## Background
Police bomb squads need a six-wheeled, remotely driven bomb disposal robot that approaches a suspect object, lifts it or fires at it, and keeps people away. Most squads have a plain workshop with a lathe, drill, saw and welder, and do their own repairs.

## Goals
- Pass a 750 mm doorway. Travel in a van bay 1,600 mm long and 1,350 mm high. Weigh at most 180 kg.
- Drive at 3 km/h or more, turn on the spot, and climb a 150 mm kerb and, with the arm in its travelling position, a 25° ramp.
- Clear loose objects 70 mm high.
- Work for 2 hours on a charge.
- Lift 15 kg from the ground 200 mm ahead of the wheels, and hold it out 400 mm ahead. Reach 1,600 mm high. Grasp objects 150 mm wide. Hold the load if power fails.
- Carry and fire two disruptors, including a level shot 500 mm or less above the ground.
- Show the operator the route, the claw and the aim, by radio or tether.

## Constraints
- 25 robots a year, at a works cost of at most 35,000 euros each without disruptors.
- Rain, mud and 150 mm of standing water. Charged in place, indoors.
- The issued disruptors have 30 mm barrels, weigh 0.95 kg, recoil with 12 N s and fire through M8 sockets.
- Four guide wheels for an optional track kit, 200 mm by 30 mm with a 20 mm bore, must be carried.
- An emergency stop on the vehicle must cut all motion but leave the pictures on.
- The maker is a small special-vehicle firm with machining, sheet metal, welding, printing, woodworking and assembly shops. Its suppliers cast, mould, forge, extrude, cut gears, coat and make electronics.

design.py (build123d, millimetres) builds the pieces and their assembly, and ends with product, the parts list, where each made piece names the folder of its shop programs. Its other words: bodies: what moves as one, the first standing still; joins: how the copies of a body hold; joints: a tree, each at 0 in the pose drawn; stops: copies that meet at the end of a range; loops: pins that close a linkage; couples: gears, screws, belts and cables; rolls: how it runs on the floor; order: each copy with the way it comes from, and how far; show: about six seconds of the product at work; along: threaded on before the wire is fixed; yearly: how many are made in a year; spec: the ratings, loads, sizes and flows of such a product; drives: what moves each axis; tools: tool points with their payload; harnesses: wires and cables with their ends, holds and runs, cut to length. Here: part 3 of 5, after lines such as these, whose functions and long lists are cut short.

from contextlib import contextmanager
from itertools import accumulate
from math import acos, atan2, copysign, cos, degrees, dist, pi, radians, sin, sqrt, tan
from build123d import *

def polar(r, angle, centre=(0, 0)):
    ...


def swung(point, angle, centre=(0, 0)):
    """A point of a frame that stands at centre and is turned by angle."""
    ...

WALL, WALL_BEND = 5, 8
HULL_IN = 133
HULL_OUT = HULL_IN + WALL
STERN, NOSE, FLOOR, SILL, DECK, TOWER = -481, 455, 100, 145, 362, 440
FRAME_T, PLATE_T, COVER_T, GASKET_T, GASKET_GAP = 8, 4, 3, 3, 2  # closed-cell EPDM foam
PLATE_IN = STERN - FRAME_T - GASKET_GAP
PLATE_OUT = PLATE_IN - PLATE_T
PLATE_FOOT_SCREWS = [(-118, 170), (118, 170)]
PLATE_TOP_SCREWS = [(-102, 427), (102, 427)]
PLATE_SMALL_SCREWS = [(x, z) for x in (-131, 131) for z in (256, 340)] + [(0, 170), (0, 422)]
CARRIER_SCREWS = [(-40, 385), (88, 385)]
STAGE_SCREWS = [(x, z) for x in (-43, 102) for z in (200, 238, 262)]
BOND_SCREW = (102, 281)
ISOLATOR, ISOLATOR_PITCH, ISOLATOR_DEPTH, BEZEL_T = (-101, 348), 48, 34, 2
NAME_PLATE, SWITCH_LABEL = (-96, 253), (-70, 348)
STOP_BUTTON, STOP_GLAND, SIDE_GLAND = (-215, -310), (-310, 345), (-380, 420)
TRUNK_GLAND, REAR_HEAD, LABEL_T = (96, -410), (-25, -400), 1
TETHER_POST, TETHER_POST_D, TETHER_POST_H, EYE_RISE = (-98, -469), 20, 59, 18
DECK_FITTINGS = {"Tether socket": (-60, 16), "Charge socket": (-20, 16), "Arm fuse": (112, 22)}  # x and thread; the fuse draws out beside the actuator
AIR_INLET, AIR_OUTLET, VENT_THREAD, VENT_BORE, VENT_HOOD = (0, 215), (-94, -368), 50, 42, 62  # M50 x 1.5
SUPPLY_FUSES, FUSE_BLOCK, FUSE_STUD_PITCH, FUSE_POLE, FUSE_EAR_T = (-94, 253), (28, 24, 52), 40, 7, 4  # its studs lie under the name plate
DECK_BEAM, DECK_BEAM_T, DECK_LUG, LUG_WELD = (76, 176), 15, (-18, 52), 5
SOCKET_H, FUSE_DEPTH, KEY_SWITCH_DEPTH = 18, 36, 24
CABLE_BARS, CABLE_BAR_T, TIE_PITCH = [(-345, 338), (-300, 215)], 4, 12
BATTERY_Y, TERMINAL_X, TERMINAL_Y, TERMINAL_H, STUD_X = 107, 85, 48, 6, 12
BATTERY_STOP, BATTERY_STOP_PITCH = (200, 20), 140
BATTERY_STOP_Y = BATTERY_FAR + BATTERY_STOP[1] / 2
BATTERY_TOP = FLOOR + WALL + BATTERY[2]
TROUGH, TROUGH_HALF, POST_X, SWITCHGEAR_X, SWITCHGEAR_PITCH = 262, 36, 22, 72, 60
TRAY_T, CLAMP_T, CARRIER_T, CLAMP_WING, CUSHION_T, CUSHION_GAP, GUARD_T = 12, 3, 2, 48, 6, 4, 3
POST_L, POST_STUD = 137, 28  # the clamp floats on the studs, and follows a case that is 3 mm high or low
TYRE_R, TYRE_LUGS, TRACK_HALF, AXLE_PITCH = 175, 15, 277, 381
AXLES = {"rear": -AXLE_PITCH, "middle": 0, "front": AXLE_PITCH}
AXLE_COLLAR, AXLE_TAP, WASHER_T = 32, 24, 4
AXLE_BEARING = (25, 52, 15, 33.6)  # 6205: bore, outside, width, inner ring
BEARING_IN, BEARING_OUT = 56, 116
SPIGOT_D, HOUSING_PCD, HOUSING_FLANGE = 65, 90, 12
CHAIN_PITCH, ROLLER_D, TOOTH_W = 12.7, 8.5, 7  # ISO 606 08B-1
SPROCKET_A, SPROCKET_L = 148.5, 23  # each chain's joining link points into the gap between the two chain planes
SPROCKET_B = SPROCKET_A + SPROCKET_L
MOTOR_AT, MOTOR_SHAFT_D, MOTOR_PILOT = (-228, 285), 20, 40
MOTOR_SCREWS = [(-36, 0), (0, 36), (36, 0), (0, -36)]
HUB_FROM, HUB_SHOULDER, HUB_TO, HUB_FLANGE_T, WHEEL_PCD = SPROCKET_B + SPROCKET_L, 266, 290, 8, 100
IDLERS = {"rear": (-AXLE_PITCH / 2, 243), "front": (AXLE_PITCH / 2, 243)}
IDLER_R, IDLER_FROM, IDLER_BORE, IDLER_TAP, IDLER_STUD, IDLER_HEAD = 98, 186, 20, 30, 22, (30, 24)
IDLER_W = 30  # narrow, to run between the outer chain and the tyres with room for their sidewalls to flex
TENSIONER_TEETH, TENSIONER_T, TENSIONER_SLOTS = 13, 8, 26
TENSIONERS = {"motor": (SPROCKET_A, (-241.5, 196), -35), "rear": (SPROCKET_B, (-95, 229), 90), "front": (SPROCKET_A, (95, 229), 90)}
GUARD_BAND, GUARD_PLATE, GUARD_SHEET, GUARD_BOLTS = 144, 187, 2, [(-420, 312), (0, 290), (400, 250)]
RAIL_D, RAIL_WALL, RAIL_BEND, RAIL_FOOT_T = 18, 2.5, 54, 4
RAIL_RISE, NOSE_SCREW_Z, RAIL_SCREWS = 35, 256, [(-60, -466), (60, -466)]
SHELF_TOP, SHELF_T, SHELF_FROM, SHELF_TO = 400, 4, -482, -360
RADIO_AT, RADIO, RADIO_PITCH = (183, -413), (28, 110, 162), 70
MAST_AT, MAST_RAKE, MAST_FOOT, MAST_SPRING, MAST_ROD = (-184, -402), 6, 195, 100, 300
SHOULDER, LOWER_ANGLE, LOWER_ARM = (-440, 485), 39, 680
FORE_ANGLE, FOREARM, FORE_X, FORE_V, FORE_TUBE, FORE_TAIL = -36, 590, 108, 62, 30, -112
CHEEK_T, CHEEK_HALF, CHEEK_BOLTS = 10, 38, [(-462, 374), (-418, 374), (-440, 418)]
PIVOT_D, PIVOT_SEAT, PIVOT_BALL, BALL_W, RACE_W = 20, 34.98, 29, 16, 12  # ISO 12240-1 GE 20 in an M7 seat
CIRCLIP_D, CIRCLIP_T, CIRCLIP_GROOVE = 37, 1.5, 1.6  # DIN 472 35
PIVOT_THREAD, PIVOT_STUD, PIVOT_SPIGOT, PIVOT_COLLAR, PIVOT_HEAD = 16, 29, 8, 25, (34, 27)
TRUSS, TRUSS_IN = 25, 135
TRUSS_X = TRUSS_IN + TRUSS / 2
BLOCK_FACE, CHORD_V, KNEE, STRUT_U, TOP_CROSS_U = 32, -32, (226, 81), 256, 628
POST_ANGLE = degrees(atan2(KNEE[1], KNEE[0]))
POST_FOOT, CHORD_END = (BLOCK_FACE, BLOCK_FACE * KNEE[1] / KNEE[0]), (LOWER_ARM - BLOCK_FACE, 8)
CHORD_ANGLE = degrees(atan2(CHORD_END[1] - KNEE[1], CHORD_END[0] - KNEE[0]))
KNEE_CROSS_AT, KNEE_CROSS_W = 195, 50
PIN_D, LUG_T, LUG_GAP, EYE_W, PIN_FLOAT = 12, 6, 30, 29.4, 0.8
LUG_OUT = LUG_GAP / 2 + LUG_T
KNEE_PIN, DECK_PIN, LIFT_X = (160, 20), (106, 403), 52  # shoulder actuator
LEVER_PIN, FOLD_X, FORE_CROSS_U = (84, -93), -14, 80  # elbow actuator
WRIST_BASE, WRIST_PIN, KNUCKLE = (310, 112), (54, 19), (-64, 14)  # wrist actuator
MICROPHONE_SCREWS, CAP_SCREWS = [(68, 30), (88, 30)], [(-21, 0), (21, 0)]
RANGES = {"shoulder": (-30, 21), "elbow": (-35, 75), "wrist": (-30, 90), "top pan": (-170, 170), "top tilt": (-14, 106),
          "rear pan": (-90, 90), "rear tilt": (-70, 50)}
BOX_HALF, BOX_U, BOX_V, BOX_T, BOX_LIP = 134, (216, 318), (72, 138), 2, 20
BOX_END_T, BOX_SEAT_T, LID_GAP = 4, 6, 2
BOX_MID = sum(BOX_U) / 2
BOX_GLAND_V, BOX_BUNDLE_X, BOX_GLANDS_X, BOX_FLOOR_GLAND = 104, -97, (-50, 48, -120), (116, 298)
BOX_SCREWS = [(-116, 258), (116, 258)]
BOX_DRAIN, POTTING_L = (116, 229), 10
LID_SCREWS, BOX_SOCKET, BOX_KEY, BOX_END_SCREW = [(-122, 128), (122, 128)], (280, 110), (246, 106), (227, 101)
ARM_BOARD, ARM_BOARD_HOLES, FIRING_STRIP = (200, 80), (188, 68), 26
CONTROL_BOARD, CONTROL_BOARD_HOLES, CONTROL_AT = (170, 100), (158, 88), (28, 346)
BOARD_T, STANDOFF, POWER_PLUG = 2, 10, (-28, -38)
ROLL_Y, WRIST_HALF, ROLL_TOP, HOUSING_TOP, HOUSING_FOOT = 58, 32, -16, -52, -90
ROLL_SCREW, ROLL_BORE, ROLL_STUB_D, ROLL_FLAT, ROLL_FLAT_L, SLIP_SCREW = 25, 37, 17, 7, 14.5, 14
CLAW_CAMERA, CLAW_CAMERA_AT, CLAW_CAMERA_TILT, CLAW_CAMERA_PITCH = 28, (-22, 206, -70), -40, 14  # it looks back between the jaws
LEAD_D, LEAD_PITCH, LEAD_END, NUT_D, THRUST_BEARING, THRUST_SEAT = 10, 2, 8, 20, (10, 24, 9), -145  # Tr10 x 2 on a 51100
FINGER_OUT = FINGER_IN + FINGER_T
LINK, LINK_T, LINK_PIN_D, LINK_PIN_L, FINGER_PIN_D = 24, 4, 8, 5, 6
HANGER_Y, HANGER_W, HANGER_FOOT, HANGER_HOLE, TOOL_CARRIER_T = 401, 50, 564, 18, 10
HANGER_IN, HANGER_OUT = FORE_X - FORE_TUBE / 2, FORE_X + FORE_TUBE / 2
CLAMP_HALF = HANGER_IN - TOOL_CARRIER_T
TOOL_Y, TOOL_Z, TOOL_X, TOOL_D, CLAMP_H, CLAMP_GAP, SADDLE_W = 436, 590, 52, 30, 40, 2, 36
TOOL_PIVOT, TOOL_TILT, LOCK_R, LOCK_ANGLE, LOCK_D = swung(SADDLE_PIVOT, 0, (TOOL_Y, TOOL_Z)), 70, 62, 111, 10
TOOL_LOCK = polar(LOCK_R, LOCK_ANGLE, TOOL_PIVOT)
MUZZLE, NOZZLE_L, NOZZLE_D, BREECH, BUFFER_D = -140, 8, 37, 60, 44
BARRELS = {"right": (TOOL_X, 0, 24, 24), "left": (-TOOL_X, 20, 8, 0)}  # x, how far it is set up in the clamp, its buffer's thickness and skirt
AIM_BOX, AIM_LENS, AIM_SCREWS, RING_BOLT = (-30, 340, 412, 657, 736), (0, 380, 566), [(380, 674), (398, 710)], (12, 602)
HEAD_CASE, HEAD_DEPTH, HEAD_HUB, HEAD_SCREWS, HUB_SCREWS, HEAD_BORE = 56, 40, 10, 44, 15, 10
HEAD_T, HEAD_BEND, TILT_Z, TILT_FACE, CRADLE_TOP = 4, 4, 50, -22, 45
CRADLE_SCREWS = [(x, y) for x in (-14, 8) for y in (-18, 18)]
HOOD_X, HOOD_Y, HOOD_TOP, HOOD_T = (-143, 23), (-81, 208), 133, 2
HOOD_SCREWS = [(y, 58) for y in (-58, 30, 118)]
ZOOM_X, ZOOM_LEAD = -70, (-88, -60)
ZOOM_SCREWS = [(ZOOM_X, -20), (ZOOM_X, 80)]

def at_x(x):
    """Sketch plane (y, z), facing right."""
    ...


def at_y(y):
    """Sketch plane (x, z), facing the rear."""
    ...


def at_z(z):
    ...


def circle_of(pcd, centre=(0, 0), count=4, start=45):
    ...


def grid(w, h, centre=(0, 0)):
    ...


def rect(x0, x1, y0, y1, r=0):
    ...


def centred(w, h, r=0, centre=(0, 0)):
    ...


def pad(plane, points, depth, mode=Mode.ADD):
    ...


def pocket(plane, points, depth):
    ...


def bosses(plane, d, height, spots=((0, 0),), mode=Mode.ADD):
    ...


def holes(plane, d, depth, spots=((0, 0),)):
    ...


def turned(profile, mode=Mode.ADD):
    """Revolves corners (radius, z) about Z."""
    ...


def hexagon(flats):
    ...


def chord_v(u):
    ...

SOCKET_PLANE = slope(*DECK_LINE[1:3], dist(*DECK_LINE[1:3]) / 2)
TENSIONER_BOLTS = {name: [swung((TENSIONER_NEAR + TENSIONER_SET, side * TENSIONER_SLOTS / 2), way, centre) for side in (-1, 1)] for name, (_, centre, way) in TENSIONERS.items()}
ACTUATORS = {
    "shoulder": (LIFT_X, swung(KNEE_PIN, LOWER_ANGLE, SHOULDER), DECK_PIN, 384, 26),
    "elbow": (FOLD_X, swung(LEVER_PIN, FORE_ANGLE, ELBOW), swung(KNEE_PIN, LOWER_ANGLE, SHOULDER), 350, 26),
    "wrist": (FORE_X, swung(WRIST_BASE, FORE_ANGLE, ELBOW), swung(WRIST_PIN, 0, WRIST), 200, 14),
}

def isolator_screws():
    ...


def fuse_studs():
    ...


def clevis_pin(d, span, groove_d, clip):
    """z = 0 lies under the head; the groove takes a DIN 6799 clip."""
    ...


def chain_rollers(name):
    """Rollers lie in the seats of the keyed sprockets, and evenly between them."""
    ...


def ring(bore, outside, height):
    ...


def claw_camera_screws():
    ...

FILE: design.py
def make_lanyard_ring():
    with BuildPart() as p:
        turned([(0, -8), (3, -8), (3, 0), (7, 0), (7, 12), (0, 12)])
        with Locations((-17, 14, 6)):
            Torus(24, 3)
    return p.part


def make_microphone():
    with BuildPart() as p:
        pad(at_x(0), rect(56, 108, 18, 70, 4), 44)
        bosses(at_x(44), 30, 10, [(82, 44)])
        holes(at_x(9), 4, 9, MICROPHONE_SCREWS)
    return p.part


def make_tube_plug():
    with BuildPart() as p:
        pad(at_z(0), centred(FORE_TUBE, FORE_TUBE, 4), 3)
        pad(at_z(-12), centred(FORE_TUBE - 5.92, FORE_TUBE - 5.92, 1), 12)
    return p.part


# ---------------------------------------------------------------- standard parts

# Head diameter or flats, head height, key
HEADS = {"ISO7380": {3: (5.7, 1.65, 2), 4: (7.6, 2.2, 2.5), 6: (10.5, 3.3, 4), 8: (14, 4.4, 5)},
         "ISO4762": {4: (7, 4, 3), 6: (10, 6, 5)}, "ISO10642": {5: (11.2, 3.1, 3), 6: (13.4, 3.7, 4), 8: (17.9, 4.95, 5)},
         "ISO4017": {8: (13, 5.3, 0), 10: (16, 6.4, 0), 12: (18, 7.5, 0)}}
WASHERS = {8: (8.4, 16, 1.6), 10: (10.5, 20, 2), 12: (13, 24, 2.5), 16: (17, 30, 3)}  # ISO 7089: bore, outside, thickness
SUNK = 0.3  # a countersunk head lies so far under a face that slides
SCREW_NAMES = {"Button screw": "ISO7380", "Cap screw": "ISO4762", "Countersunk screw": "ISO10642", "Hex bolt": "ISO4017"}


def make_screw(standard, d, length):
    across, height, key = HEADS[standard][d]
    r, top = across / 2, 0 if standard == "ISO10642" else height
    head = {"ISO7380": [(d / 2, 0), (r, 0), (r, 0.15 * height), (0.8 * r, 0.62 * height), (0.45 * r, height)],
            "ISO4762": [(d / 2, 0), (r, 0), (r, 0.9 * height), (0.9 * r, height)],
            "ISO10642": [(d / 2, -height), (r, 0)], "ISO4017": [(d / 2, height)]}[standard]
    with BuildPart() as p:
        turned([(0, -length), (d / 2 - 0.4, -length), (d / 2, 0.4 - length), *head, (0, top)])
        if key:
            pocket(at_z(top), hexagon(key), 0.55 * height)
        else:
            pad(at_z(0), hexagon(across), height)
    return p.part


def make_carriage_bolt():
    """DIN 603 M10 x 60."""
    with BuildPart() as p:
        turned([(0, -60), (4.4, -60), (5, -59.4), (5, 0), (12, 0), (12, 1), (5, 5, 12), (0, 5)])
        pad(at_z(-6), centred(LOCK_D, LOCK_D), 6)
    return p.part


def make_pivot_bearing_ball():
    with BuildPart() as p:
        Sphere(PIVOT_BALL / 2)
        Cylinder(PIVOT_BALL, BALL_W, mode=Mode.INTERSECT)
        holes(at_z(BALL_W / 2), PIVOT_D, BALL_W)
    return p.part


def make_pivot_bearing_race():
    with BuildPart() as p:
        Cylinder(round(PIVOT_SEAT) / 2, RACE_W)
        Sphere(PIVOT_BALL / 2 + 0.03, mode=Mode.SUBTRACT)
    return p.part


def make_pivot_circlip():
    with BuildPart() as p:
        bosses(at_z(0), CIRCLIP_D, CIRCLIP_T)
        holes(at_z(CIRCLIP_T), CIRCLIP_D - 5.6, CIRCLIP_T, [(0.6, 0)])
        eyes = [polar(15.7, side * 24) for side in (-1, 1)]
        bosses(at_z(0), 5, CIRCLIP_T, eyes)
        holes(at_z(CIRCLIP_T), 2.5, CIRCLIP_T, eyes)
        pocket(at_z(CIRCLIP_T), rect(0, CIRCLIP_D, -4.2, 4.2), CIRCLIP_T)
    return p.part


def make_nut(d, flats, height, collar=0):
    with BuildPart() as p:
        pad(at_z(0), hexagon(flats), height)
        if collar:
            turned([(0, height), (0.47 * flats, height), (0.4 * flats, height + collar), (0, height + collar)])
        holes(at_z(height + collar), d, height + collar)
    return p.part


def make_clinch_nut(d, hole, across, height, shank):
    with BuildPart() as p:
        turned([(d / 2, -shank), (hole / 2, -shank), (hole / 2, 0), (across / 2, 0), (across / 2, height), (d / 2, height)])
    return p.part


def make_clinch_stud(d, length):
    """Its head is pressed flush into the sheet, and is not drawn"""
    with BuildPart() as p:
        turned([(0, 0), (d / 2, 0), (d / 2, length - 0.5), (d / 2 - 0.5, length), (0, length)])
    return p.part


def make_e_clip(groove, outside, thickness):
    with BuildPart() as p:
        add(ring(groove, outside, thickness))
        pocket(at_z(thickness), rect(0, outside, -0.41 * groove, 0.41 * groove), thickness)
    return p.part


def make_finger_pin():
    return clevis_pin(FINGER_PIN_D, 2 * FINGER_OUT, 5, 0.7)


# ---------------------------------------------------------------- parts list

AL_SHEET, AL_BAR, STEEL, C45, STAINLESS = "aluminium 5052-H32", "aluminium 6061-T6", "structural steel S355", "steel C45", "stainless steel 304"
NAVY, BLUE, BLACK, YELLOW_ZINC = "#0b1c58 paint", "#17479a paint", "#14181f paint", "#8c8440 zinc steel"
MADE = [
    (AL_SHEET, NAVY, "Right hull side, Left hull side, Belly, Deck, Rear frame, Rear plate, Main cover, Nose cover, Deck beam, Deck lug, Battery tray, Battery stop, Cable bar"),
    (AL_BAR, NAVY, "Idler boss"),
    (AL_SHEET, BLUE, "Junction box, Left box end, Right box end, Junction lid, Camera hood, Hood back"),
    (AL_SHEET, "aluminium", "Name plate, Switch label, Battery clamp, Board carrier, Radio shelf, Mast shelf, Pan bracket, Tilt cradle"),
    (AL_SHEET, BLACK, "Camera tray, Tray rib, Guard band, Guard plate"),
    (AL_SHEET, "black anodised aluminium", "Camera bracket"),
    (AL_BAR, "aluminium", "Bearing housing, Bearing spacer, Axle spacer, Tensioner spacer, Guard spacer, Battery post, Winder post, Mast foot, Mast rod"),
    (AL_BAR, "black paint", "Shoulder cheek, Wrist housing"),
    (AL_BAR, "black anodised aluminium", "Tool saddle, Tool cap, Claw body, Jaw, Finger rung"),
    (STEEL, BLACK, "Pivot block, Truss post, Top chord, Bottom chord, Truss strut, Knee cross tube, Top cross tube, Knee lug, Box seat, Forearm tube, "
                   "Tool hanger, Hanger sleeve, Forearm cross tube, Elbow cheek, Elbow lever, Forearm lug, Wrist knuckle, Pan plate, Wrist plate"),
    (STEEL, "black zinc steel", "Finger, Jaw stay, Crosshead, Grip link, Chain tensioner, Tool carrier"),
    (STEEL, YELLOW_ZINC, "Wheel hub, Hub flange, End washer"),
    (C45, YELLOW_ZINC, "Motor sprocket, Drive sprocket, Axle sprocket"),
    ("alloy steel 42CrMo4", YELLOW_ZINC, "Axle"),
    ("alloy steel 42CrMo4", "zinc steel", "Clevis pin"),
    (STAINLESS, "stainless steel", "Right rail, Left rail, Rail foot, Rear rail foot, Tether post, Idler pin, Pivot pin, Roll spindle, Roll spacer, Lead screw, Claw tip, Tow eye"),
    ("phosphor bronze", "bronze", "Wrist bush"),
    ("rubber EPDM", "black rubber", "Jaw pad, Beam guard"),
    ("foam", "black rubber", "Rear gasket, Main gasket, Nose gasket, Lid gasket, Battery pad, Tray liner"),
    ("plywood", "#b8622c paint", "Line winder"),
    ("FR4", "green", "Control board, Arm board"),
]


def thread(d, start, end, male=False, pitch=None):
    return {"male": male, "d": d, "pitch": pitch or {3: 0.5, 4: 0.7, 5: 0.8, 6: 1, 8: 1.25, 10: 1.5, 12: 1.75, 16: 2}[d], "from": list(start), "to": list(end)}


def tapped(plane, d, depth, spots=((0, 0),), male=False, pitch=None):
    return [thread(d, plane.from_local_coords((*s, 0)), plane.from_local_coords((*s, -depth)), male, pitch) for s in spots]


def unit(what, finish, grams, material="aluminium", threads=()):
    return {"bought": what, "finish": finish, "material": material, "grams": grams, **({"threads": threads} if threads else {})}


WHEEL = "lug wheel 4.00-6, pneumatic tyre on a pressed steel rim"
IDLER = "track wheel 200 x 30, solid lug tyre on a nylon hub with 20 mm plain bore"
GEARMOTOR = "brushed bevel gear motor 24 V 500 W 3000 rpm, gearbox 15:1, 22.5 N m at the output, suppressed, with spring brake and encoder"  # the brake holds 4 N m
ROLL_MOTOR = "hollow-shaft worm gear motor 24 V 40 W 400:1, self-locking, suppressed, with 360 degree Hall angle sensor on the output"
HEAD_MOTOR = "sealed hollow-shaft worm gear motor 24 V 5 W 600:1, self-locking, suppressed, with slip clutch and 360 degree Hall angle sensor"
GRIP_MOTOR = "hollow-shaft worm gear motor 24 V 40 W 60:1, 90 rpm, 1.8 N m, self-locking, suppressed, with encoder"
THRUST, PIVOT_BEARING = "thrust ball bearing 51100, 10 x 24 x 9", "sealed spherical plain bearing GE 20 UK-2RS, PTFE lined, 20 x 35 x 16"
DISRUPTOR = "water disruptor, 30 mm barrel, 12 N s recoil, electric breech with M8 socket"
TENSIONER = "idler sprocket 08B-1, 13 teeth, on a sealed ball bearing with M8 stud"
LINEAR = "linear actuator 24 V {} W, {} kN, {} mm stroke, self-locking screw, with limit switches and potentiometer"

LIFTER, FOLDER, TILTER = LINEAR.format(240, 6, 125) + ", 411 mm between pins when shut", LINEAR.format(160, 4, 210), LINEAR.format(60, 2, 100)
SLIP_RING, REAR_CAMERA, AIMING = "capsule slip ring 12.5 mm, 8 ways, 2 A", "sealed drive camera 12 V 2 W", "sealed aiming camera, 100 degree lens, with LED lamp 12 V 6 W"

pieces = {name: {"folder": name.lower().replace(" ", "_"), "material": material, "finish": finish} for material, finish, names in MADE for name in names.split(", ")}
for name, planned in {
    "Idler boss": tapped(at_z(IDLER_FROM), 12, 26), "Idler pin": tapped(at_z(-3.5), 12, 18.5, male=True),
    "Battery tray": tapped(at_z(TRAY_T), 8, TRAY_T, [(-POST_X, 0), (POST_X, 0)]),
    "Battery post": tapped(at_z(-2), 8, TRAY_T - 2.6, male=True) + tapped(at_z(POST_L + POST_STUD), 8, POST_STUD - 3, male=True),
}.items():
    pieces[name]["threads"] = planned
pieces |= {
    "Tyre": unit(WHEEL, "#2c2c2f rubber", 2000, "rubber NR"),  # drawn without its inner tube
    "Rim": unit(WHEEL, "#f1eee2 paint", 900, "steel"),
    "Idler tyre": unit(IDLER, "#2c2c2f rubber", 480, "rubber NR"),
    "Idler hub": unit(IDLER, "#c4c5ca plastic", 170, "PA6"),
    "Motor chain": unit("roller chain ISO 606 08B-1, 12.7 mm pitch, 60 links", "blackened steel", 525, "steel"),
    "Axle chain": unit("roller chain ISO 606 08B-1, 12.7 mm pitch, 80 links", "blackened steel", 700, "steel"),
    "Tensioner sprocket": unit(TENSIONER, "blackened steel", 105, "steel"),
    "Tensioner stud": unit(TENSIONER, "steel", 22, "steel", tapped(at_z(0), 8, TENSIONER_T, male=True)),
    "Drive gearmotor": unit(GEARMOTOR, "black paint", 5200, threads=tapped(at_z(0), 8, 16, MOTOR_SCREWS)),
    "Drive shaft": unit(GEARMOTOR, "steel", 300, "steel", tapped(at_z(SPROCKET_B - HULL_IN - 0.5), 10, 22)),
    "Axle key": unit("parallel key DIN 6885 A 8 x 7 x 100", "steel", 43, "steel"),
    "Axle bearing inner": {"bought": "BEARING 6205"}, "Axle bearing outer": {"bought": "BEARING 6205"},
    "Roll bearing inner": {"bought": "BEARING 6004"}, "Roll bearing outer": {"bought": "BEARING 6004"},
    "Shaft seal": unit("lip seal DIN 3760 A 32 x 52 x 7", "black rubber", 14, "rubber NBR"),
    "Battery": unit("sealed lead-acid battery 12 V 55 Ah with folding handle", "dark grey plastic", 16000, "ABS"),
    "Contactor": unit("sealed contactor 24 V 100 A", "black plastic", 260, "PBT-GF30"),
    "Main fuse": unit("fuse 70 A in its holder", "black plastic", 90, "PBT-GF30"),
    "Drive stage": unit("dual motor driver 24 V 2 x 60 A, serial input", "black paint", 480, threads=tapped(at_y(0), 6, 10, STAGE_SCREWS)),
    "Isolator": unit("battery isolator switch 24 V 100 A", "black plastic", 130, "PBT-GF30",
                     tapped(at_z(0), 4, 7, circle_of(ISOLATOR_PITCH, count=2, start=90))),
    "Isolator bezel": unit("face plate for a battery isolator switch", "black plastic", 2, "PA6"),
    "Stop button": unit("latching emergency stop button head 22 mm", "red plastic", 30, "PA6", tapped(at_z(-SHELF_T), 22, 9, male=True, pitch=1)),
    "Stop contact": unit("sealed contact block IP67 with cable seal for a stop button, normally closed, 24 V 3 A", "black plastic", 45, "PA6", tapped(at_z(-SHELF_T), 22, 11, pitch=1)),
    **{f"{name} socket": unit(f"sealed panel socket M12, {kind}, M16 x 1.5 body", "nickel", 25, "brass", tapped(at_z(0), 16, 12, male=True, pitch=1.5) + tapped(at_z(SOCKET_H), 12, 9, pitch=1))
       for name, kind in (("Tether", "8 poles, A-coded"), ("Charge", "4 poles, T-coded, 12 A"), ("Microphone", "3 poles, A-coded"))},
    "Socket cap": unit("sealing cap M12 x 1", "black plastic", 2, "PA6", tapped(at_z(0), 12, 7, male=True, pitch=1)),
    "Arm fuse": unit("fuse 10 x 38, 25 A, in a sealed panel holder M22 x 1.5", "black plastic", 40, "PBT-GF30", tapped(at_z(0), 22, 12, male=True, pitch=1.5)),
    "Arming switch": unit("sealed key switch 24 V 4 A, M16 x 1.5 body, key free only when open", "nickel", 35, "brass", tapped(at_z(0), 16, 12, male=True, pitch=1.5)),
    "Small gland": {"bought": "GLAND M12", "finish": "nickel"},
    **{name: unit(f"barrier cable gland M{d} x 1.5, IP68, with potting cup", "nickel", grams, "brass", tapped(at_z(0), d, 8, male=True, pitch=1.5))
       for name, d, grams in (("Potted gland", 12, 18), ("Large gland", 16, 30))},
    **{name: unit("two-part polyurethane potting resin", "black plastic", grams, "resin") for name, grams in (("Small potting", 0.7), ("Large potting", 1.1))},
    **{name: unit(f"{kind} vent M50 x 1.5 with gasket", "black plastic", grams, "PA6", tapped(at_z(0), VENT_THREAD, 12, male=True, pitch=1.5))
       for name, kind, grams in (("Air inlet", "cowled", 25), ("Air outlet", "mushroom", 22))},
    "Vent nut": unit("lock nut M50 x 1.5", "nickel", 27, "brass", tapped(at_z(5), VENT_THREAD, 5, pitch=1.5)),
    "Supply fuses": unit("two blade fuses 10 A in a covered holder with screw terminals for 10 mm2", "black plastic", 55, "PBT-GF30"),
    "Fuse stud": {"bought": "STUD M4x16"}, "Fuse nut": {"bought": "ISO10511 M4"}, "Washer": {"bought": "ISO7089 M8"},
    "Pivot bearing race": unit(PIVOT_BEARING, "steel", 32, "steel"), "Pivot bearing ball": unit(PIVOT_BEARING, "chrome", 33, "steel"),
    "Pivot circlip": unit("circlip DIN 472 35 x 1.5", "stainless steel", 3.5, "stainless steel"),
    "Pivot shims": unit("pack of shim washers DIN 988 20 x 28, made up to the gap", "stainless steel", 15, "stainless steel"), "Pivot washer": {"bought": "ISO7089 M16"},
    "Claw camera": unit("sealed claw camera, 100 degree lens, with LED ring 12 V 1.5 W", "black paint", 45, threads=tapped(at_x(8 - CLAW_CAMERA / 2), 4, 8, claw_camera_screws())),
    "Small gland nut": unit("gland lock nut M12 x 1.5", "nickel", 2, "brass", tapped(at_z(3), 12, 3, pitch=1.5)),
    "Large gland nut": unit("gland lock nut M16 x 1.5", "nickel", 2.8, "brass", tapped(at_z(3), 16, 3, pitch=1.5)),
    "Video transmitter": unit("video transmitter 12 V 6 W with stub aerial", "white plastic", 380, "ASA", tapped(at_z(10), 4, 10, circle_of(RADIO_PITCH, count=2, start=90))),
    "Whip aerial": unit("whip aerial 50 ohm with base", "dark grey paint", 110, "stainless steel", tapped(at_z(15), 8, 15)),
    "Mast spring": unit("barrel spring mast mount, M10 and M8 studs", "stainless steel", 330, "stainless steel",
                        tapped(at_z(0), 10, 16, male=True) + tapped(at_z(MAST_SPRING + 13), 8, 13, male=True)),
    "Mast eye": unit("eye bolt DIN 580 M8 with swivel snap", "stainless steel", 95, "stainless steel", tapped(at_z(0), 8, 13, male=True)),
    "Eye bolt": unit("eye bolt DIN 580 M8", "stainless steel", 55, "stainless steel", tapped(at_z(0), 8, 13, male=True)),
    "Snap hook": unit("screw-gate snap hook", "#d98be6 paint", 50), "Hook gate": unit("screw-gate snap hook", "#1fb583 paint", 8),
    "Shoulder actuator": unit(LIFTER, "black paint", 3300, threads=tapped(at_y(166), 4, 10, [(x, -62) for x, _ in CAP_SCREWS])),
    "Shoulder rod": unit(LIFTER, "chrome", 600, "steel"),
    "Shoulder motor cap": unit(LIFTER, "aluminium", 60),
    "Elbow actuator": unit(FOLDER, "black paint", 2700, threads=tapped(at_y(166), 4, 10, [(62 + x, 0) for x, _ in CAP_SCREWS])),
    "Elbow rod": unit(FOLDER, "chrome", 550, "steel"),
    "Elbow motor cap": unit(FOLDER, "aluminium", 60),
    "Wrist actuator": unit(TILTER, "black paint", 950), "Wrist rod": unit(TILTER, "chrome", 140, "steel"),
    "Roll gearmotor": unit(ROLL_MOTOR, "black paint", 620, threads=tapped(at_z(ROLL_TOP), 3, 8, circle_of(2 * SLIP_SCREW, (0, ROLL_Y), 2, 90))),
    "Roll output": unit(ROLL_MOTOR, "steel", 40, "steel"),
    "Slip ring": unit(SLIP_RING, "black plastic", 12, "PA6"), "Slip ring rotor": unit(SLIP_RING, "black plastic", 3, "PA6"),
    "Rotor sleeve": unit("silicone tube 5 x 8, 8 long", "black rubber", 0.3, "silicone rubber"),
    "Spindle nut": unit("self-locking bearing nut KM4, M20 x 1", "steel", 19, "steel", tapped(at_z(6), 20, 6, pitch=1)),
    "Grip gearmotor": unit(GRIP_MOTOR, "black paint", 370), "Grip output": unit(GRIP_MOTOR, "steel", 18, "steel"),
    "Lead nut": unit("flanged bronze lead screw nut Tr10 x 2", "bronze", 53, "bronze"),
    "Thrust bearing seat": unit(THRUST, "steel", 12, "steel"), "Thrust bearing ring": unit(THRUST, "steel", 8, "steel"),
    "Thrust washer": unit("self-lubricating bronze thrust washer 15 x 24 x 1.5", "bronze", 3.5, "bronze"),
    "Guide screw": unit("shoulder screw ISO 7379 8 x 45, M6, with thread lock", "stainless steel", 25, "stainless steel", tapped(at_z(0), 6, 11, male=True)),
    "Link screw": unit(f"hardened low-head shoulder screw 8 x {LINK_PIN_L}, M6, with thread lock", "blackened steel", 6, "steel", tapped(at_z(0), 6, 7.5, male=True)),
    "Head gearmotor": unit(HEAD_MOTOR, "aluminium", 260, threads=tapped(at_z(0), 4, 10, grid(HEAD_SCREWS, HEAD_SCREWS))),
    "Head output": unit(HEAD_MOTOR, "stainless steel", 60, "stainless steel", tapped(at_z(HEAD_HUB), 4, 8.5, grid(HUB_SCREWS, HUB_SCREWS))),
    "Rear camera": unit(REAR_CAMERA, "#1b2230 paint", 340, threads=tapped(at_z(9), 4, 9, CRADLE_SCREWS)),
    "Lens ring": unit(REAR_CAMERA, "aluminium", 50), "Lens window": unit(REAR_CAMERA, "grey glass", 30, "glass"),
    "Zoom camera": unit("sealed zoom camera 12 V 5 W", "black paint", 750, threads=tapped(at_z(12), 6, 12, ZOOM_SCREWS)),
    "Zoom ring": unit("sealed zoom camera 12 V 5 W", "black paint", 50), "Zoom window": unit("sealed zoom camera 12 V 5 W", "grey glass", 30, "glass"),
    "Aiming camera": unit(AIMING, "black paint", 620, threads=tapped(at_x(CLAMP_HALF), 6, 14, AIM_SCREWS) + tapped(at_y(AIM_LENS[1] - 16), 6, 9, [RING_BOLT])),
    "Work lamp": unit(AIMING, "aluminium", 140),
    "Tool barrel": unit(DISRUPTOR, "blackened steel", 920, "stainless steel", tapped(at_z(MUZZLE + NOZZLE_L), TOOL_D - 2, NOZZLE_L, male=True, pitch=1.5)),
    "Tool nozzle": unit(DISRUPTOR, "blackened steel", 30, "stainless steel", tapped(at_z(NOZZLE_L), TOOL_D - 2, NOZZLE_L, pitch=1.5)),
    **{f"{hand.capitalize()} buffer": unit(f"hollow rubber buffer 44 x 31 x {thick + skirt}", "black rubber", round(0.9 * thick + 0.45 * skirt), "rubber NR")
       for hand, (_, _, thick, skirt) in BARRELS.items()},
    "Brake screw": unit("shoulder screw ISO 7379 8 x 50, M6, with thread lock", "stainless steel", 27, "stainless steel", tapped(at_z(0), 6, 11, male=True)),
    "Tilt pivot bolt": {"bought": "ISO4017 M12x65", "finish": "black zinc steel"}, "Tilt pivot washer": {"bought": "ISO7089 M12", "finish": "black zinc steel"},
    "Tilt lock bolt": unit("carriage bolt DIN 603 M10 x 60, class 8.8", "black zinc steel", 48, "steel", tapped(at_z(-34), LOCK_D, 26, male=True)),
    "Tilt lock nut": {"bought": "ISO7040 M10", "finish": "black zinc steel"}, "Tilt lock washer": {"bought": "ISO7089 M10", "finish": "black zinc steel"},
    "Disc spring stack": unit("26 disc springs DIN 2093 A 16, in 13 nested pairs, 2 kN at 24.5 mm", "stainless steel", 27, "stainless steel"),
    "Lanyard ring": unit("ring bolt M6", "stainless steel", 45, "stainless steel", tapped(at_z(0), 6, 8, male=True)),
    "Microphone": unit("sealed microphone unit 12 V 0.5 W", "#1b2230 plastic", 110, "ASA", tapped(at_x(9), 4, 9, MICROPHONE_SCREWS)),
    "Tube plug": unit("ribbed tube plug 30 x 30", "black plastic", 5, "LDPE"),
    "Pivot nut": {"bought": "ISO7040 M16"}, "Lock nut": {"bought": "ISO7040 M8"}, "Terminal nut": {"bought": "ISO4032 M6"},
    "Clinch nut": {"bought": "CLINCH M4"}, "Winder nut": {"bought": "CLINCH M6"}, "Standoff": {"bought": f"STANDOFF M3x{STANDOFF}"},
    "Hull nut": unit("self-clinching nut M8", "stainless steel", 4, "stainless steel", tapped(at_z(5.5), 8, 6.9)),
    "Wide washer": unit("wide washer DIN 9021, 8.4 x 24 x 2", "stainless steel", 6, "stainless steel"),
    "Plate spacer": unit("spacer washer 8.4 x 16 x 2", "stainless steel", 2.3, "stainless steel"),
    "Small plate spacer": unit("spacer washer 4.3 x 8 x 2", "stainless steel", 0.6, "stainless steel"),
    "Finger pin": unit("hardened clevis pin 6 x 85, grooved for a clip", "stainless steel", 19, "stainless steel"),
    "Breather": unit("breather and drain plug M12 x 1.5, its thread slotted down to the wall", "black plastic", 3, "PA6", tapped(at_z(0), 12, 8, male=True, pitch=1.5)),
    "Lead grommet": unit("rubber grommet 6 x 11", "black rubber", 1, "rubber EPDM"),
    "Clevis clip": {"bought": "DIN6799 9"}, "Finger clip": {"bought": "DIN6799 5"},
}


# ---------------------------------------------------------------- where each copy goes, in the order of assembly

UP, DOWN, RIGHT, LEFT, ASTERN, AHEAD = (0, 0, 0), (180, 0, 0), (0, 90, 0), (0, -90, 0), (90, 0, 0), (-90, 0, 0)
SIDES = {"right": 1, "left": -1}
places, bodies, joins, joints, stops, loops, couples, drives, order = {}, {"hull": []}, [], [], [], [], [], [], []
benches, frames = [order], [(Location(), "hull")]


def at(x=0, y=0, z=0, facing=UP):
    return Location((x, y, z), facing)


def outward(side, x, y, z):
    return at(side * x, y, z, RIGHT if side > 0 else LEFT)


def spot(frame, *point):
    return [round(v, 3) for v in (frame * Pos(*point)).position]


def toward(frame, *way):
    return [round(v, 5) for v in (frame * Pos(*way)).position - frame.position]


@contextmanager
def on(frame=Location(), body=None):
    """What is put inside stands in this frame and moves with this body."""
    frames.append((frames[-1][0] * frame, body or frames[-1][1]))
    yield frames[-1][0]
    frames.pop()


def step(names, frame, moves, then=()):
    """moves are given in the frame; then, in the robot's."""
    benches[-1].append({"put": names, **({"path": [toward(frame, *m) for m in moves] + list(then)} if benches[-1] and moves else {})})


def place(name, where=Location(), body=None):
    places.setdefault(name, []).append(frames[-1][0] * where)
    bodies.setdefault(body or frames[-1][1], []).append(f"{name}-{len(places[name])}")
    return f"{name}-{len(places[name])}"


def together(names, *moves):
    step(names, frames[-1][0], moves)
    return names


def put(name, where=Location(), *moves, body=None):
    """One copy; moves lead from its place outward."""
    return together([place(name, where, body)], *moves)[0]


def fit(name, where, travel=30, body=None, then=()):
    """One copy that comes along its own Z."""
    copy = place(name, where, body)
    step([copy], places[name][-1], [(0, 0, travel)], then)
    return copy


def screws(kind, d, length, plane, spots=((0, 0),), then=()):
    name = f"{kind} M{d}x{length} with {'thread lock' if d > 4 else 'nylon patch'}"
    pieces[name] = {"bought": f"{SCREW_NAMES[kind]} M{d}x{length}", "finish": "stainless steel"}
    face = plane.location if isinstance(plane, Plane) else plane
    step([place(name, face * Pos(*s)) for s in spots], frames[-1][0] * face, [(0, 0, length + 2)], then)


def behind(plane, spots):
    """The same spots, reached from the plane's other side."""
    return plane.location * Rot(180, 0, 0), [(a, -b) for a, b in spots]


@contextmanager
def aside(name, *moves):
    """A sub-assembly that is built on the bench."""
    benches.append([])
    yield
    steps = benches.pop()
    benches[-1].append({"group": name, "steps": steps})
    step([f"@{name}"], frames[-1][0], moves)


def join(how, copy, *others):
    joins.extend([copy, other, how] for other in others)
    return copy


def joint(name, kind, parent, child, point, axis, limits=None):
    frame = frames[-1][0]
    joints.append({"name": name, "type": kind, "on": parent, "moves": child, "at": spot(frame, *point), "axis": toward(frame, *axis),
                   **({"range": list(limits)} if limits else {})})


def drive(name, by, rated, peak, speed):
    # Only the wheel motors have brakes; a self-locking screw or worm holds each other axis
    drives.append({"joint": name, "by": by[:2], "rated": rated, "peak": peak, "speed": speed, "brake": True})


def clinch(name, sheet, face, spots, travel=10):
    # They hold by the sheet that the press squeezes into their knurl and undercut, which are not drawn
    face = face.location if isinstance(face, Plane) else face
    for s in spots:
        join("press", fit(name, face * Pos(*s), travel), sheet)


def pinned(centre, name="Clevis", span=2 * LUG_OUT, clip=1.1, body=None):
    """A pin along the Z of centre, and its clip, which comes from -X."""
    with on(centre, body):
        pin = fit(f"{name} pin", at(z=span / 2), span + 7)
        join("snap", put(f"{name} clip", at(z=-span / 2 - PIN_FLOAT - 0.02 - clip), (-20 * clip, 0, 0)), pin)


def weld_hull():
    belly, side_screws = put("Belly"), sum(TENSIONER_BOLTS.values(), GUARD_BOLTS)
    clinch("Hull nut", belly, at_y(NOSE - WALL), [(x, NOSE_SCREW_Z) for x, _ in PLATE_TOP_SCREWS])
    join("weld", put("Battery tray", at(z=FLOOR + WALL), (0, 0, 200)), belly)
    with aside("right side", (60, 0, 0)):
        right = put("Right hull side", at(HULL_IN))
        clinch("Hull nut", right, *behind(at_x(HULL_IN), side_screws))
        for centre in IDLERS.values():
            join("weld", fit("Idler boss", outward(1, 0, *centre)), right)
    bars = [put("Cable bar", at(0, *bar), (0, 0, 300)) for bar in CABLE_BARS]
    with aside("left side", (-60, 0, 0)):
        left = put("Left hull side", at(-HULL_OUT))
        clinch("Hull nut", left, at_x(-HULL_IN), side_screws)
        for centre in IDLERS.values():
            join("weld", fit("Idler boss", outward(-1, 0, *centre)), left)
    with aside("deck beam", (0, 0, 120)):
        beam = put("Deck beam", at(z=DECK - WALL - DECK_BEAM_T))
        for x in (-LUG_OUT, LUG_GAP / 2):
            join("weld", put("Deck lug", at(LIFT_X + x, *DECK_PIN), (0, 0, 100)), beam)
    with aside("deck", (0, 0, 200)):
        deck = put("Deck")
        clinch("Hull nut", deck, *behind(at_z(TOWER - WALL), RAIL_SCREWS))
    stern = put("Rear frame", at(y=STERN), (0, -40, 0))
    for copy in (belly, beam, deck, stern, *bars):  # TIG
        join("weld", copy, right, left)
    join("weld", deck, belly, stern, beam)
    join("weld", stern, belly)


def fit_axles(hand, side):
    for axle, y in AXLES.items():
        wheel = f"{hand} {axle} wheel"
        way_out = {"rear": [(0, 0, 100), (0, -220, 0)], "middle": [(0, -70, 0), (0, 0, 350)], "front": [(0, -60, 0), (0, 0, 350)]}[axle]
        with aside(f"{hand} {axle} housing", (-side * 40, 0, 0), *way_out):
            with on(outward(side, 0, y, TYRE_R)):
                housing = put("Bearing housing")
                together([place("Axle bearing outer", at(z=BEARING_OUT)), place("Axle bearing inner", at(z=BEARING_OUT), wheel)], (0, 0, 40))
                join("press", fit("Shaft seal", at(z=BEARING_OUT + AXLE_BEARING[2] + 1)), housing)
                fit("Bearing spacer", at(z=BEARING_IN + AXLE_BEARING[2]), -70, wheel)
                together([place("Axle bearing outer", at(z=BEARING_IN)), place("Axle bearing inner", at(z=BEARING_IN), wheel)], (0, 0, -30))
        joint(wheel, "hinge", "hull", wheel, (side * BEARING_OUT, y, TYRE_R), (1, 0, 0))
        with on(outward(side, 0, y, TYRE_R)):
            screws("Button screw", 8, 16, at_z(HULL_OUT), circle_of(HOUSING_PCD))
            with on(body=wheel):
                fit("Axle", at(), 100)
                fit("End washer", at(z=BEARING_IN, facing=DOWN), 10, then=way_out)
                screws("Hex bolt", 10, 20, at(z=BEARING_IN - WASHER_T, facing=DOWN), then=way_out)
                put("Axle key", at(), (10, 0, 0))


def fit_tensioner(hand, side, name):
    (plane, centre, way), body = TENSIONERS[name], f"{hand} {name} tensioner"
    seat, bolts = HULL_OUT + plane - SPROCKET_A, TENSIONER_BOLTS[name]
    rollers = chain_rollers("Motor chain") if name == "motor" else [(copysign(y, centre[0]), z) for y, z in chain_rollers("Axle chain")]
    y, z = min(rollers, key=lambda roller: dist(roller, centre))
    meshed = at(0, *centre, (degrees(atan2(z - centre[1], y - centre[0])), 0, 0))
    for bolt in bolts * (seat > HULL_OUT):
        fit("Tensioner spacer", outward(side, HULL_OUT, *bolt))
    fit("Chain tensioner", at(0, *centre, (way, 0, 0)) * outward(side, seat, 0, 0))
    jockey = place("Tensioner sprocket", meshed * outward(side, plane, 0, 0), body)
    together([place("Tensioner stud", outward(side, seat + TENSIONER_T, *centre)), jockey], (side * 30, 0, 0))
    joint(body, "hinge", "hull", body, (side * plane, *centre), (1, 0, 0))
    for bolt in bolts:
        fit("Wide washer", outward(side, seat + TENSIONER_T, *bolt))
        screws("Hex bolt", 8, 45 if seat > HULL_OUT else 25, outward(side, seat + TENSIONER_T + 2, *bolt))
    return jockey


def fit_drive(hand, side):
    motor, wheels = f"{hand} motor", {axle: f"{hand} {axle} wheel" for axle in AXLES}
    face = outward(side, HULL_IN, *MOTOR_AT)
    gearmotor = together([place("Drive gearmotor", face), place("Drive shaft", face, motor)], (-side * 48, 0, 0), (0, -330, 0))
    joint(motor, "hinge", "hull", motor, (side * HULL_IN, *MOTOR_AT), (1, 0, 0))
    drive(wheels["rear"], gearmotor, 75, 130, 354)
    with on(outward(side, 0, *MOTOR_AT)):
        screws("Button screw", 8, 16, at_z(HULL_OUT), MOTOR_SCREWS)
        with on(body=motor):
            pinion = fit("Motor sprocket", at(z=SPROCKET_A))
            fit("End washer", at(z=SPROCKET_B))
            screws("Hex bolt", 10, 20, at(z=SPROCKET_B + WASHER_T))
    jockeys = {name: fit_tensioner(hand, side, name) for name in TENSIONERS}
    stacks = {"rear": ("Drive sprocket", "Axle sprocket"), "middle": ("Axle sprocket", "Axle sprocket"), "front": ("Axle sprocket", "Axle spacer")}
    rear, middle, front = ([fit(name, outward(side, x, AXLES[axle], TYRE_R), 150, wheels[axle]) for name, x in zip(stacks[axle], (SPROCKET_A, SPROCKET_B))] for axle in AXLES)
    for run_name, name, turn, follower, driver, between in (("motor", "Motor chain", 0, motor, wheels["rear"], [pinion, rear[0]]),
                                                            ("rear", "Axle chain", 180, wheels["middle"], wheels["rear"], [middle[1], rear[1]]),
                                                            ("front", "Axle chain", 0, wheels["front"], wheels["middle"], [front[0], middle[0]])):
        belt = place(name, at(side * (TENSIONERS[run_name][0] + TOOTH_W / 2), facing=(0, 0, turn)))
        order.append({"put": [belt], "in_place": "opened"})
        couples.append({"follows": follower, "drive": driver, "between": between, "belt": belt})
        couples.append({"follows": f"{hand} {run_name} tensioner", "drive": driver, "between": [jockeys[run_name], between[1]], "belt": belt, "crossed": True})
    for bolt in GUARD_BOLTS:
        fit("Guard spacer", outward(side, HULL_OUT, *bolt))
    with aside(f"{hand} chain guard", (side * 160, 0, 0)):
        plate = put("Guard plate", at(min(side * GUARD_PLATE, side * (GUARD_PLATE + GUARD_SHEET))))
        join("weld", put("Guard band", at(min(side * GUARD_BAND, side * GUARD_PLATE)), (-side * 30, 0, 0)), plate)  # TIG
    for bolt in GUARD_BOLTS:
        screws("Hex bolt", 8, 65, outward(side, GUARD_PLATE + GUARD_SHEET, *bolt))
    for end, (y, z) in IDLERS.items():
        idler = f"{hand} {end} idler"
        middle_plane = side * (IDLER_FROM + 0.2 + IDLER_W / 2)
        together([place("Idler hub", outward(side, abs(middle_plane), y, z), idler), place("Idler tyre", at(middle_plane, y, z, RIGHT), idler)], (side * 120, 0, 0))
        fit("Idler pin", outward(side, IDLER_FROM, y, z), 80)
        joint(idler, "hinge", "hull", idler, (middle_plane, y, z), (1, 0, 0))
    for axle, y in AXLES.items():
        with on(outward(side, 0, y, TYRE_R), wheels[axle]):
            with aside(f"{hand} {axle} hub", (0, 0, 120)):
                join("weld", put("Wheel hub"), fit("Hub flange", at(z=HUB_SHOULDER)))  # MIG
            fit("End washer", at(z=HUB_TO))
            screws("Hex bolt", 10, 20, at(z=HUB_TO + WASHER_T))
            tyre = place("Tyre", at(z=TRACK_HALF, facing=(0, 90 - 90 * side, 0)))
            together([place("Rim", at(z=TRACK_HALF)), tyre], (0, 0, 90))
            screws("Hex bolt", 8, 12, at_z(HUB_SHOULDER + HUB_FLANGE_T + 4), circle_of(WHEEL_PCD))
            rolling.append([wheels[axle], tyre])


def fit_head(name, parent, tilt, camera, *way_in):
    """Pan and tilt gearmotors on a plate of the wall's thickness."""
    pan, nod = f"{name} pan", f"{name} tilt"
    drive(pan, together([place("Head gearmotor"), place("Head output", body=pan)], *way_in), 2, 4, 30)
    screws("Button screw", 4, 12, at_z(WALL), grid(HEAD_SCREWS, HEAD_SCREWS))
    joint(pan, "hinge", parent, pan, (0, 0, 0), (0, 0, 1), RANGES[pan])
    joint(nod, "hinge", pan, nod, (TILT_FACE, 0, TILT_Z), (1, 0, 0), RANGES[nod])
    tilted = at(z=TILT_Z, facing=(tilt, 0, 0))
    with on(body=pan):
        join("glue", fit("Pan bracket", at()), fit("Lead grommet", at(z=HEAD_HUB)))  # silicone also closes it round the leads
        screws("Button screw", 4, 10, at_z(HEAD_HUB + HEAD_T), grid(HUB_SCREWS, HUB_SCREWS))
        drive(nod, together([place("Head gearmotor", at(TILT_FACE, 0, TILT_Z, LEFT)), place("Head output", tilted * at(TILT_FACE, facing=LEFT), nod)], (20, 0, 0), (0, 0, 80)), 2, 4, 20)
        screws("Button screw", 4, 10, at(TILT_FACE - HEAD_T, 0, TILT_Z, LEFT), grid(HEAD_SCREWS, HEAD_SCREWS))
    with on(tilted, nod):
        with aside(f"{name} camera", (-4, 0, 0), (0, 0, 90)):
            put("Tilt cradle")
            camera()
        screws("Button screw", 4, 10, at(TILT_FACE - HEAD_HUB - HEAD_T, facing=LEFT), grid(HUB_SCREWS, HUB_SCREWS))


def rear_camera():
    lens = at(0, -40, CRADLE_TOP + 31, ASTERN)
    together([place("Rear camera", at(z=CRADLE_TOP)), place("Lens ring", lens), place("Lens window", lens)], (0, 0, 20))
    screws("Button screw", 4, 10, *behind(at_z(CRADLE_TOP - HEAD_T), CRADLE_SCREWS))


def top_camera():
    floor = CRADLE_TOP + HOOD_T
    with aside("camera tray", (0, 0, 20)):
        tray = put("Camera tray")
        join("weld", put("Tray rib", at(), (0, 0, -20)), tray)  # TIG
        clinch("Clinch nut", tray, at_z(floor), CRADLE_SCREWS)
        clinch("Clinch nut", tray, at_x(HOOD_X[0] + 2 * HOOD_T), HOOD_SCREWS)
        clinch("Clinch nut", tray, *behind(at_x(HOOD_X[1] - 2 * HOOD_T), HOOD_SCREWS))
    screws("Button screw", 4, 10, *behind(at_z(CRADLE_TOP - HEAD_T), CRADLE_SCREWS))
    lens = at(ZOOM_X, 130, floor + 36, AHEAD)
    together([place("Zoom camera", at(z=floor)), place("Zoom ring", lens), place("Zoom window", lens)], (0, 0, 60))
    screws("Button screw", 6, 12, *behind(at_z(CRADLE_TOP), ZOOM_SCREWS))
    with aside("hood", (0, 0, 110)):
        join("weld", put("Camera hood"), put("Hood back", at(), (0, -20, 0)))  # TIG
    screws("Button screw", 4, 10, at_x(HOOD_X[1]), HOOD_SCREWS)
    screws("Button screw", 4, 10, *behind(at_x(HOOD_X[0]), HOOD_SCREWS))


def fit_tower():
    for side in SIDES.values():
        put("Shoulder cheek", at(side * (HULL_IN - CHEEK_T / 2) - CHEEK_T / 2, *SHOULDER), (0, 0, 100))
        screws("Hex bolt", 10, 16, outward(side, HULL_OUT, *CHEEK_BOLTS[2]))
        fit("Small gland", outward(side, HULL_OUT, *SIDE_GLAND))
    put("Radio shelf", at(), (40, 0, 0))
    mast = at(*MAST_AT, SHELF_TOP, (MAST_RAKE, 0, 0))
    fit("Small gland", outward(-1, HULL_OUT, *STOP_GLAND))
    with aside("mast shelf", (-40, 0, 0)):
        join("weld", put("Mast shelf"), fit("Mast foot", mast))  # TIG
        fit("Stop button", at(*STOP_BUTTON, SHELF_TOP))
        fit("Stop contact", at(*STOP_BUTTON, SHELF_TOP), -20)
    screws("Hex bolt", 10, 20, at_x(HULL_OUT + SHELF_T), CHEEK_BOLTS[:2])
    screws("Hex bolt", 10, 20, *behind(at_x(-HULL_OUT - SHELF_T), CHEEK_BOLTS[:2]))
    for name, height in (("Mast spring", MAST_FOOT), ("Mast rod", MAST_FOOT + MAST_SPRING), ("Mast eye", MAST_FOOT + MAST_SPRING + MAST_ROD)):
        fit(name, mast * at(z=height))
    fit("Large gland", at(*TRUNK_GLAND, TOWER))
    for name, face, way_out in (("Air inlet", at(AIR_INLET[0], NOSE, AIR_INLET[1], AHEAD), [(0, -60, 0), (0, 0, 250)]),
                                ("Air outlet", at(*AIR_OUTLET, TOWER), [(30, 0, -30), (0, -180, 0)])):
        fit(name, face)
        fit("Vent nut", face * at(z=-WALL, facing=DOWN), 10, then=way_out)
    for name, (x, _) in DECK_FITTINGS.items():
        fit(name, SOCKET_PLANE.location * at(x))
        if name.endswith("socket"):
            fit("Socket cap", SOCKET_PLANE.location * at(x, 0, SOCKET_H))
    fit("Tether post", at(*TETHER_POST, TOWER))
    screws("Button screw", 8, 20, at(*TETHER_POST, TOWER - WALL, DOWN), then=[(0, 0, -30), (0, -80, 0)])


def fit_batteries():
    """They are charged in place, and lift out through the hatches; for the rear one the arm is locked to its left cheek and the shoulder actuator's deck pin is drawn."""
    join("glue", put("Beam guard", at(z=DECK - WALL - DECK_BEAM_T - GUARD_T), (0, 0, -10), (0, -200, 0), (0, 0, 100)), "Deck beam-1")
    for turn, moves in ((180, [(0, 0, 400)]), (0, [(0, 0, 14), (0, -200, 0), (0, 0, 400)])):
        join("glue", put("Tray liner", at(z=FLOOR + WALL, facing=(0, 0, turn)), *moves), "Battery tray-1")
    put("Battery", at(0, -BATTERY_Y, FLOOR + WALL), (0, 0, 400))
    put("Battery", at(0, BATTERY_Y, FLOOR + WALL, (0, 0, 180)), (0, 173, 0), (0, 0, 400))
    put("Battery stop", at(0, BATTERY_STOP_Y, FLOOR + WALL), (0, 80, 0), (0, 0, 350))
    screws("Button screw", 6, 16, *behind(at_z(FLOOR), circle_of(BATTERY_STOP_PITCH, (0, BATTERY_STOP_Y), 2, 0)))
    for x in (-POST_X, POST_X):
        fit("Battery post", at(x, 0, FLOOR + WALL + TRAY_T), 300)
    with aside("battery clamp", (0, 0, 200)):
        clamp = put("Battery clamp")
        for side in SIDES.values():
            clinch("Clinch nut", clamp, *behind(at_z(TROUGH), circle_of(SWITCHGEAR_PITCH, (side * SWITCHGEAR_X, 0), 2, 0)))
            join("glue", fit("Battery pad", at(0, side * (TROUGH_HALF + 16), BATTERY_TOP + CUSHION_GAP - CUSHION_T), -80), clamp)
    for x in (-POST_X, POST_X):  # run down until the pads are squeezed by a third
        fit("Washer", at(x, 0, TROUGH + CLAMP_T), 150)
        fit("Lock nut", at(x, 0, TROUGH + CLAMP_T + WASHERS[8][2]), 150)
    for name, x in (("Main fuse", -SWITCHGEAR_X), ("Contactor", SWITCHGEAR_X)):
        fit(name, at(x, 0, TROUGH + CLAMP_T), 150)
        screws("Button screw", 4, 10, at_z(TROUGH + CLAMP_T + 4), circle_of(SWITCHGEAR_PITCH, (x, 0), 2, 0))


def fit_rear_plate():
    with on(at(y=PLATE_IN)), aside("rear plate", (0, -90, 0)):
        plate, outside = put("Rear plate"), at_y(-PLATE_T)
        clinch("Fuse stud", plate, *behind(outside, fuse_studs()), -20)
        put("Supply fuses", at(), (0, 30, 0))
        for x, z in fuse_studs():
            fit("Fuse nut", at(x, FUSE_EAR_T, z, AHEAD))
        put("Drive stage", at(), (0, 30, 0))
        screws("Button screw", 6, 12, outside, STAGE_SCREWS + [BOND_SCREW])
        fit("Terminal nut", at(BOND_SCREW[0], 0, BOND_SCREW[1], AHEAD))
        fit("Isolator", at(ISOLATOR[0], 0, ISOLATOR[1], ASTERN), -40)
        with aside("board carrier", (0, 30, 0)):
            carrier, corners = put("Board carrier"), grid(*CONTROL_BOARD_HOLES, CONTROL_AT)
            clinch("Clinch nut", carrier, *behind(at_y(CARRIER_T), CARRIER_SCREWS))
            clinch("Standoff", carrier, *behind(at_y(0), corners), -15)
        screws("Button screw", 4, 8, outside, CARRIER_SCREWS)
        fit("Isolator bezel", at(ISOLATOR[0], -PLATE_T, ISOLATOR[1], ASTERN))
        screws("Button screw", 4, 12, outside.offset(BEZEL_T), isolator_screws())
        fit("Control board", at(CONTROL_AT[0], STANDOFF, CONTROL_AT[1], AHEAD))
        screws("Button screw", 3, 8, *behind(at_y(STANDOFF + BOARD_T), corners))
        for name, (x, z) in (("Name plate", NAME_PLATE), ("Switch label", SWITCH_LABEL)):
            join("glue", fit(name, at(x, -PLATE_T, z, ASTERN)), plate)
    screws("Button screw", 8, 16, at_y(PLATE_OUT), PLATE_FOOT_SCREWS + PLATE_TOP_SCREWS)
    screws("Button screw", 4, 12, at_y(PLATE_OUT), PLATE_SMALL_SCREWS)


def fit_rail():
    with aside("rail", (0, 0, 800)):
        halves = put("Right rail"), put("Left rail", at(), (-30, 0, 0))
        join("weld", *halves)  # TIG
        join("weld", put("Rear rail foot", at(), (0, 20, 0)), *halves)
        join("weld", put("Rail foot", at(0, NOSE + RAIL_FOOT_T, NOSE_SCREW_Z), (0, -20, 0)), *halves)
    screws("Button screw", 8, 16, at_z(TOWER + RAIL_FOOT_T), RAIL_SCREWS)
    screws("Button screw", 8, 16, *behind(at_y(NOSE + RAIL_FOOT_T), [(x, NOSE_SCREW_Z) for x, _ in PLATE_TOP_SCREWS]))

def weld_lower_arm():
    blocks, trusses = [], {}
    for hand, side in SIDES.items():
        if side < 0:
            knee = put("Knee cross tube", Rot(POST_ANGLE, 0, 0) * at(TRUSS_IN, KNEE_CROSS_AT, 0, (0, 0, 90)), (-30, 0, 0))
            for x in (LIFT_X + LUG_GAP / 2, LIFT_X - LUG_OUT, FOLD_X + LUG_GAP / 2, FOLD_X - LUG_OUT):
                join("weld", put("Knee lug", at(x, *KNEE_PIN, (POST_ANGLE, 0, 0)), (0, -20, -60)), knee)
            top = put("Top cross tube", at(TRUSS_IN, TOP_CROSS_U, chord_v(TOP_CROSS_U), (CHORD_ANGLE, 0, 90)), (-30, 0, 0))
            seat = put("Box seat", at(), (0, 0, 50))
        with on(at(side * TRUSS_X)), aside(f"{hand} truss", (side * 30, 0, 0)):  # MIG
            bottom = put("Bottom chord", at(0, BLOCK_FACE, CHORD_V))
            ends = put("Pivot block", at(), (0, -20, 0)), put("Pivot block", at(0, LOWER_ARM, 0, (0, 0, 180)), (0, 20, 0))
            strut = put("Truss strut", at(0, STRUT_U, CHORD_V + TRUSS / 2, (90, 0, 0)), (40, 0, 0))
            riser = put("Truss post", at(0, *POST_FOOT, (POST_ANGLE, 0, 0)), (40, 0, 0))
            chord = put("Top chord", at(0, *KNEE, (CHORD_ANGLE, 0, 0)), (40, 0, 0))
        join("weld", bottom, *ends, strut)
        join("weld", riser, ends[0], chord)
        join("weld", chord, ends[1], strut)
        blocks += [(side, u, block) for u, block in zip((0, LOWER_ARM), ends)]
        trusses[hand] = riser, chord
    for riser, chord in trusses.values():
        join("weld", riser, knee)
        join("weld", chord, top, seat)
    for side, u, block in blocks:
        cheek = "forearm" if u else "hull"
        with on(outward(side, TRUSS_X, u, 0)):
            inner_clip = fit("Pivot circlip", at(z=-RACE_W / 2, facing=DOWN), 12)
            race, _ = together([place("Pivot bearing race"), place("Pivot bearing ball", body=cheek)], (0, 0, 30))
            join("press", race, block)
            for clip in (inner_clip, fit("Pivot circlip", at(z=RACE_W / 2), 12)):
                join("snap", clip, block)
            fit("Pivot shims", at(z=-BALL_W / 2, facing=DOWN), 12, cheek)


def fit_pivots(*way_out):
    for side in SIDES.values():
        fit("Pivot pin", outward(side, HULL_IN - PIVOT_SPIGOT, 0, 0), 70)
        fit("Pivot washer", outward(-side, CHEEK_T - HULL_IN, 0, 0), 29, then=way_out)
        fit("Pivot nut", outward(-side, CHEEK_T + WASHERS[16][2] - HULL_IN, 0, 0), 26, then=way_out)


def weld_forearm():
    half = FORE_TUBE / 2
    cross = put("Forearm cross tube", at(FORE_X - half, FORE_CROSS_U, FORE_V, (0, 0, 90)))  # MIG
    for x in (LUG_GAP / 2, -LUG_OUT):
        join("weld", put("Elbow lever", at(FOLD_X + x), (-150, 0, 0)), cross)
    tube = join("weld", put("Forearm tube", at(FORE_X, FORE_TAIL, FORE_V), (30, 0, 0)), cross)
    join("weld", put("Elbow cheek", at(HULL_IN - CHEEK_T), (30, 0, 0)), tube)
    join("weld", put("Elbow cheek", at(-HULL_IN), (-30, 0, 0)), cross)
    join("weld", put("Pan plate", at(z=FORE_V + half - WALL - 4), (-30, 0, 0)), tube)
    for side in SIDES.values():
        join("weld", put("Forearm lug", at(FORE_X + side * (half + LUG_T / 2) - LUG_T / 2, *WRIST_BASE), (side * 30, 0, 0)), tube)
    with on(FORE_FRAME.inverse()), aside("tool hanger", (0, 0, -30)):
        hanger = put("Tool hanger", at(FORE_X, HANGER_Y, HANGER_FOOT, ASTERN))
        join("weld", hanger, tube, *[fit("Hanger sleeve", at(HANGER_IN, *centre, RIGHT), 40) for centre in (TOOL_PIVOT, TOOL_LOCK)])
    knuckle = join("weld", put("Wrist knuckle", at(FORE_X, FOREARM, FORE_V), (0, 30, 0)), tube)
    join("press", fit("Wrist bush", at(FORE_X - LUG_GAP / 2 + 0.2, FOREARM, FORE_V, RIGHT), 40), knuckle)
    join("press", fit("Tube plug", at(FORE_X, FORE_TAIL, FORE_V, ASTERN)), tube)


def actuator_frame(name):
    x, case, rod = ACTUATORS[name][:3]
    return at(x, *case, (degrees(atan2(rod[1] - case[1], rod[0] - case[0])), 0, 0))


def fit_actuator(name, case_body, rod_body, pivot, motor_side, pin_side, ratings, *moves):
    x, case, rod = ACTUATORS[name][:3]
    moving, fixed = (rod, case) if name == "wrist" else (case, rod)
    length = dist(case, rod)
    stroke = sorted(dist(swung((moving[0] - pivot[0], moving[1] - pivot[1]), angle, pivot), fixed) - length for angle in RANGES[name])
    title, barrel, ram = name.capitalize(), f"{name} actuator", f"{name} rod"
    rod_lengths[name] = int(length + stroke[0]) - (72 if motor_side is None else 82)
    with on(actuator_frame(name)):
        parts = [place(f"{title} actuator", body=barrel), place(f"{title} rod", at(y=length), ram)]
        if motor_side is not None:
            a, b = polar(62, motor_side)
            parts.append(place(f"{title} motor cap", at(a, 176, b, AHEAD), barrel))
            with on(body=barrel), aside(barrel, *moves):
                together(parts)
                screws("Button screw", 4, 16, at(a, 186, b, AHEAD), CAP_SCREWS)
        else:
            together(parts, *moves)
        drive(name, parts, *ratings)
        pinned(outward(pin_side, 0, 0, 0) * Rot(0, 0, 90), body=case_body)
        pinned(outward(pin_side, 0, length, 0) * Rot(0, 0, -90), body=rod_body)
        joint(barrel, "hinge", case_body, barrel, (0, 0, 0), (1, 0, 0))
        joint(ram, "slide", barrel, ram, (0, length, 0), (0, 1, 0), [round(s + extra, 1) for s, extra in zip(stroke, (-0.5, 0.5))])
    loops.append({"between": [ram, rod_body], "at": [x, *rod], "axis": [1, 0, 0]})


def fit_junction_box():
    (rear, front), floor, corners = BOX_U, BOX_V[0], grid(*ARM_BOARD_HOLES, (0, BOX_MID))
    with aside("junction box", (0, 0, 80)):
        box = put("Junction box")
        join("weld", box, put("Left box end", at(-BOX_HALF), (-20, 0, 0)), put("Right box end", at(BOX_HALF - BOX_END_T), (20, 0, 0)))  # TIG
        clinch("Clinch nut", box, *behind(at_y(rear + BOX_T), LID_SCREWS))
        clinch("Clinch nut", box, at_y(front - BOX_T), LID_SCREWS)
        clinch("Standoff", box, at_z(floor), corners, -15)
        fit("Microphone socket", at(BOX_HALF, *BOX_SOCKET, RIGHT))
        fit("Arming switch", at(BOX_HALF, *BOX_KEY, RIGHT))
        screws("Button screw", 4, 8, at_x(BOX_HALF), [BOX_END_SCREW])  # closes the port for the leak test
        for name, face in (("Large gland", at(TRUNK_GLAND[0], rear, BOX_GLAND_V, ASTERN)), ("Large gland", at(BOX_BUNDLE_X, front, BOX_GLAND_V, AHEAD)),
                           *[("Potted gland", at(x, front, BOX_GLAND_V, AHEAD)) for x in BOX_GLANDS_X], ("Potted gland", at(*BOX_FLOOR_GLAND, floor, DOWN)),
                           ("Breather", at(*BOX_DRAIN, floor, DOWN))):
            fit(name, face)
            fit("Large gland nut" if name == "Large gland" else "Small gland nut", face * at(z=-BOX_T, facing=DOWN), 8)
    screws("Button screw", 6, 8, at_z(floor + BOX_T), BOX_SCREWS)
    fit("Arm board", at(0, BOX_MID, floor + STANDOFF), 70)
    screws("Button screw", 3, 8, at_z(floor + STANDOFF + BOARD_T), corners)


def screw_angle(travel):
    return round(360 * travel / LEAD_PITCH)
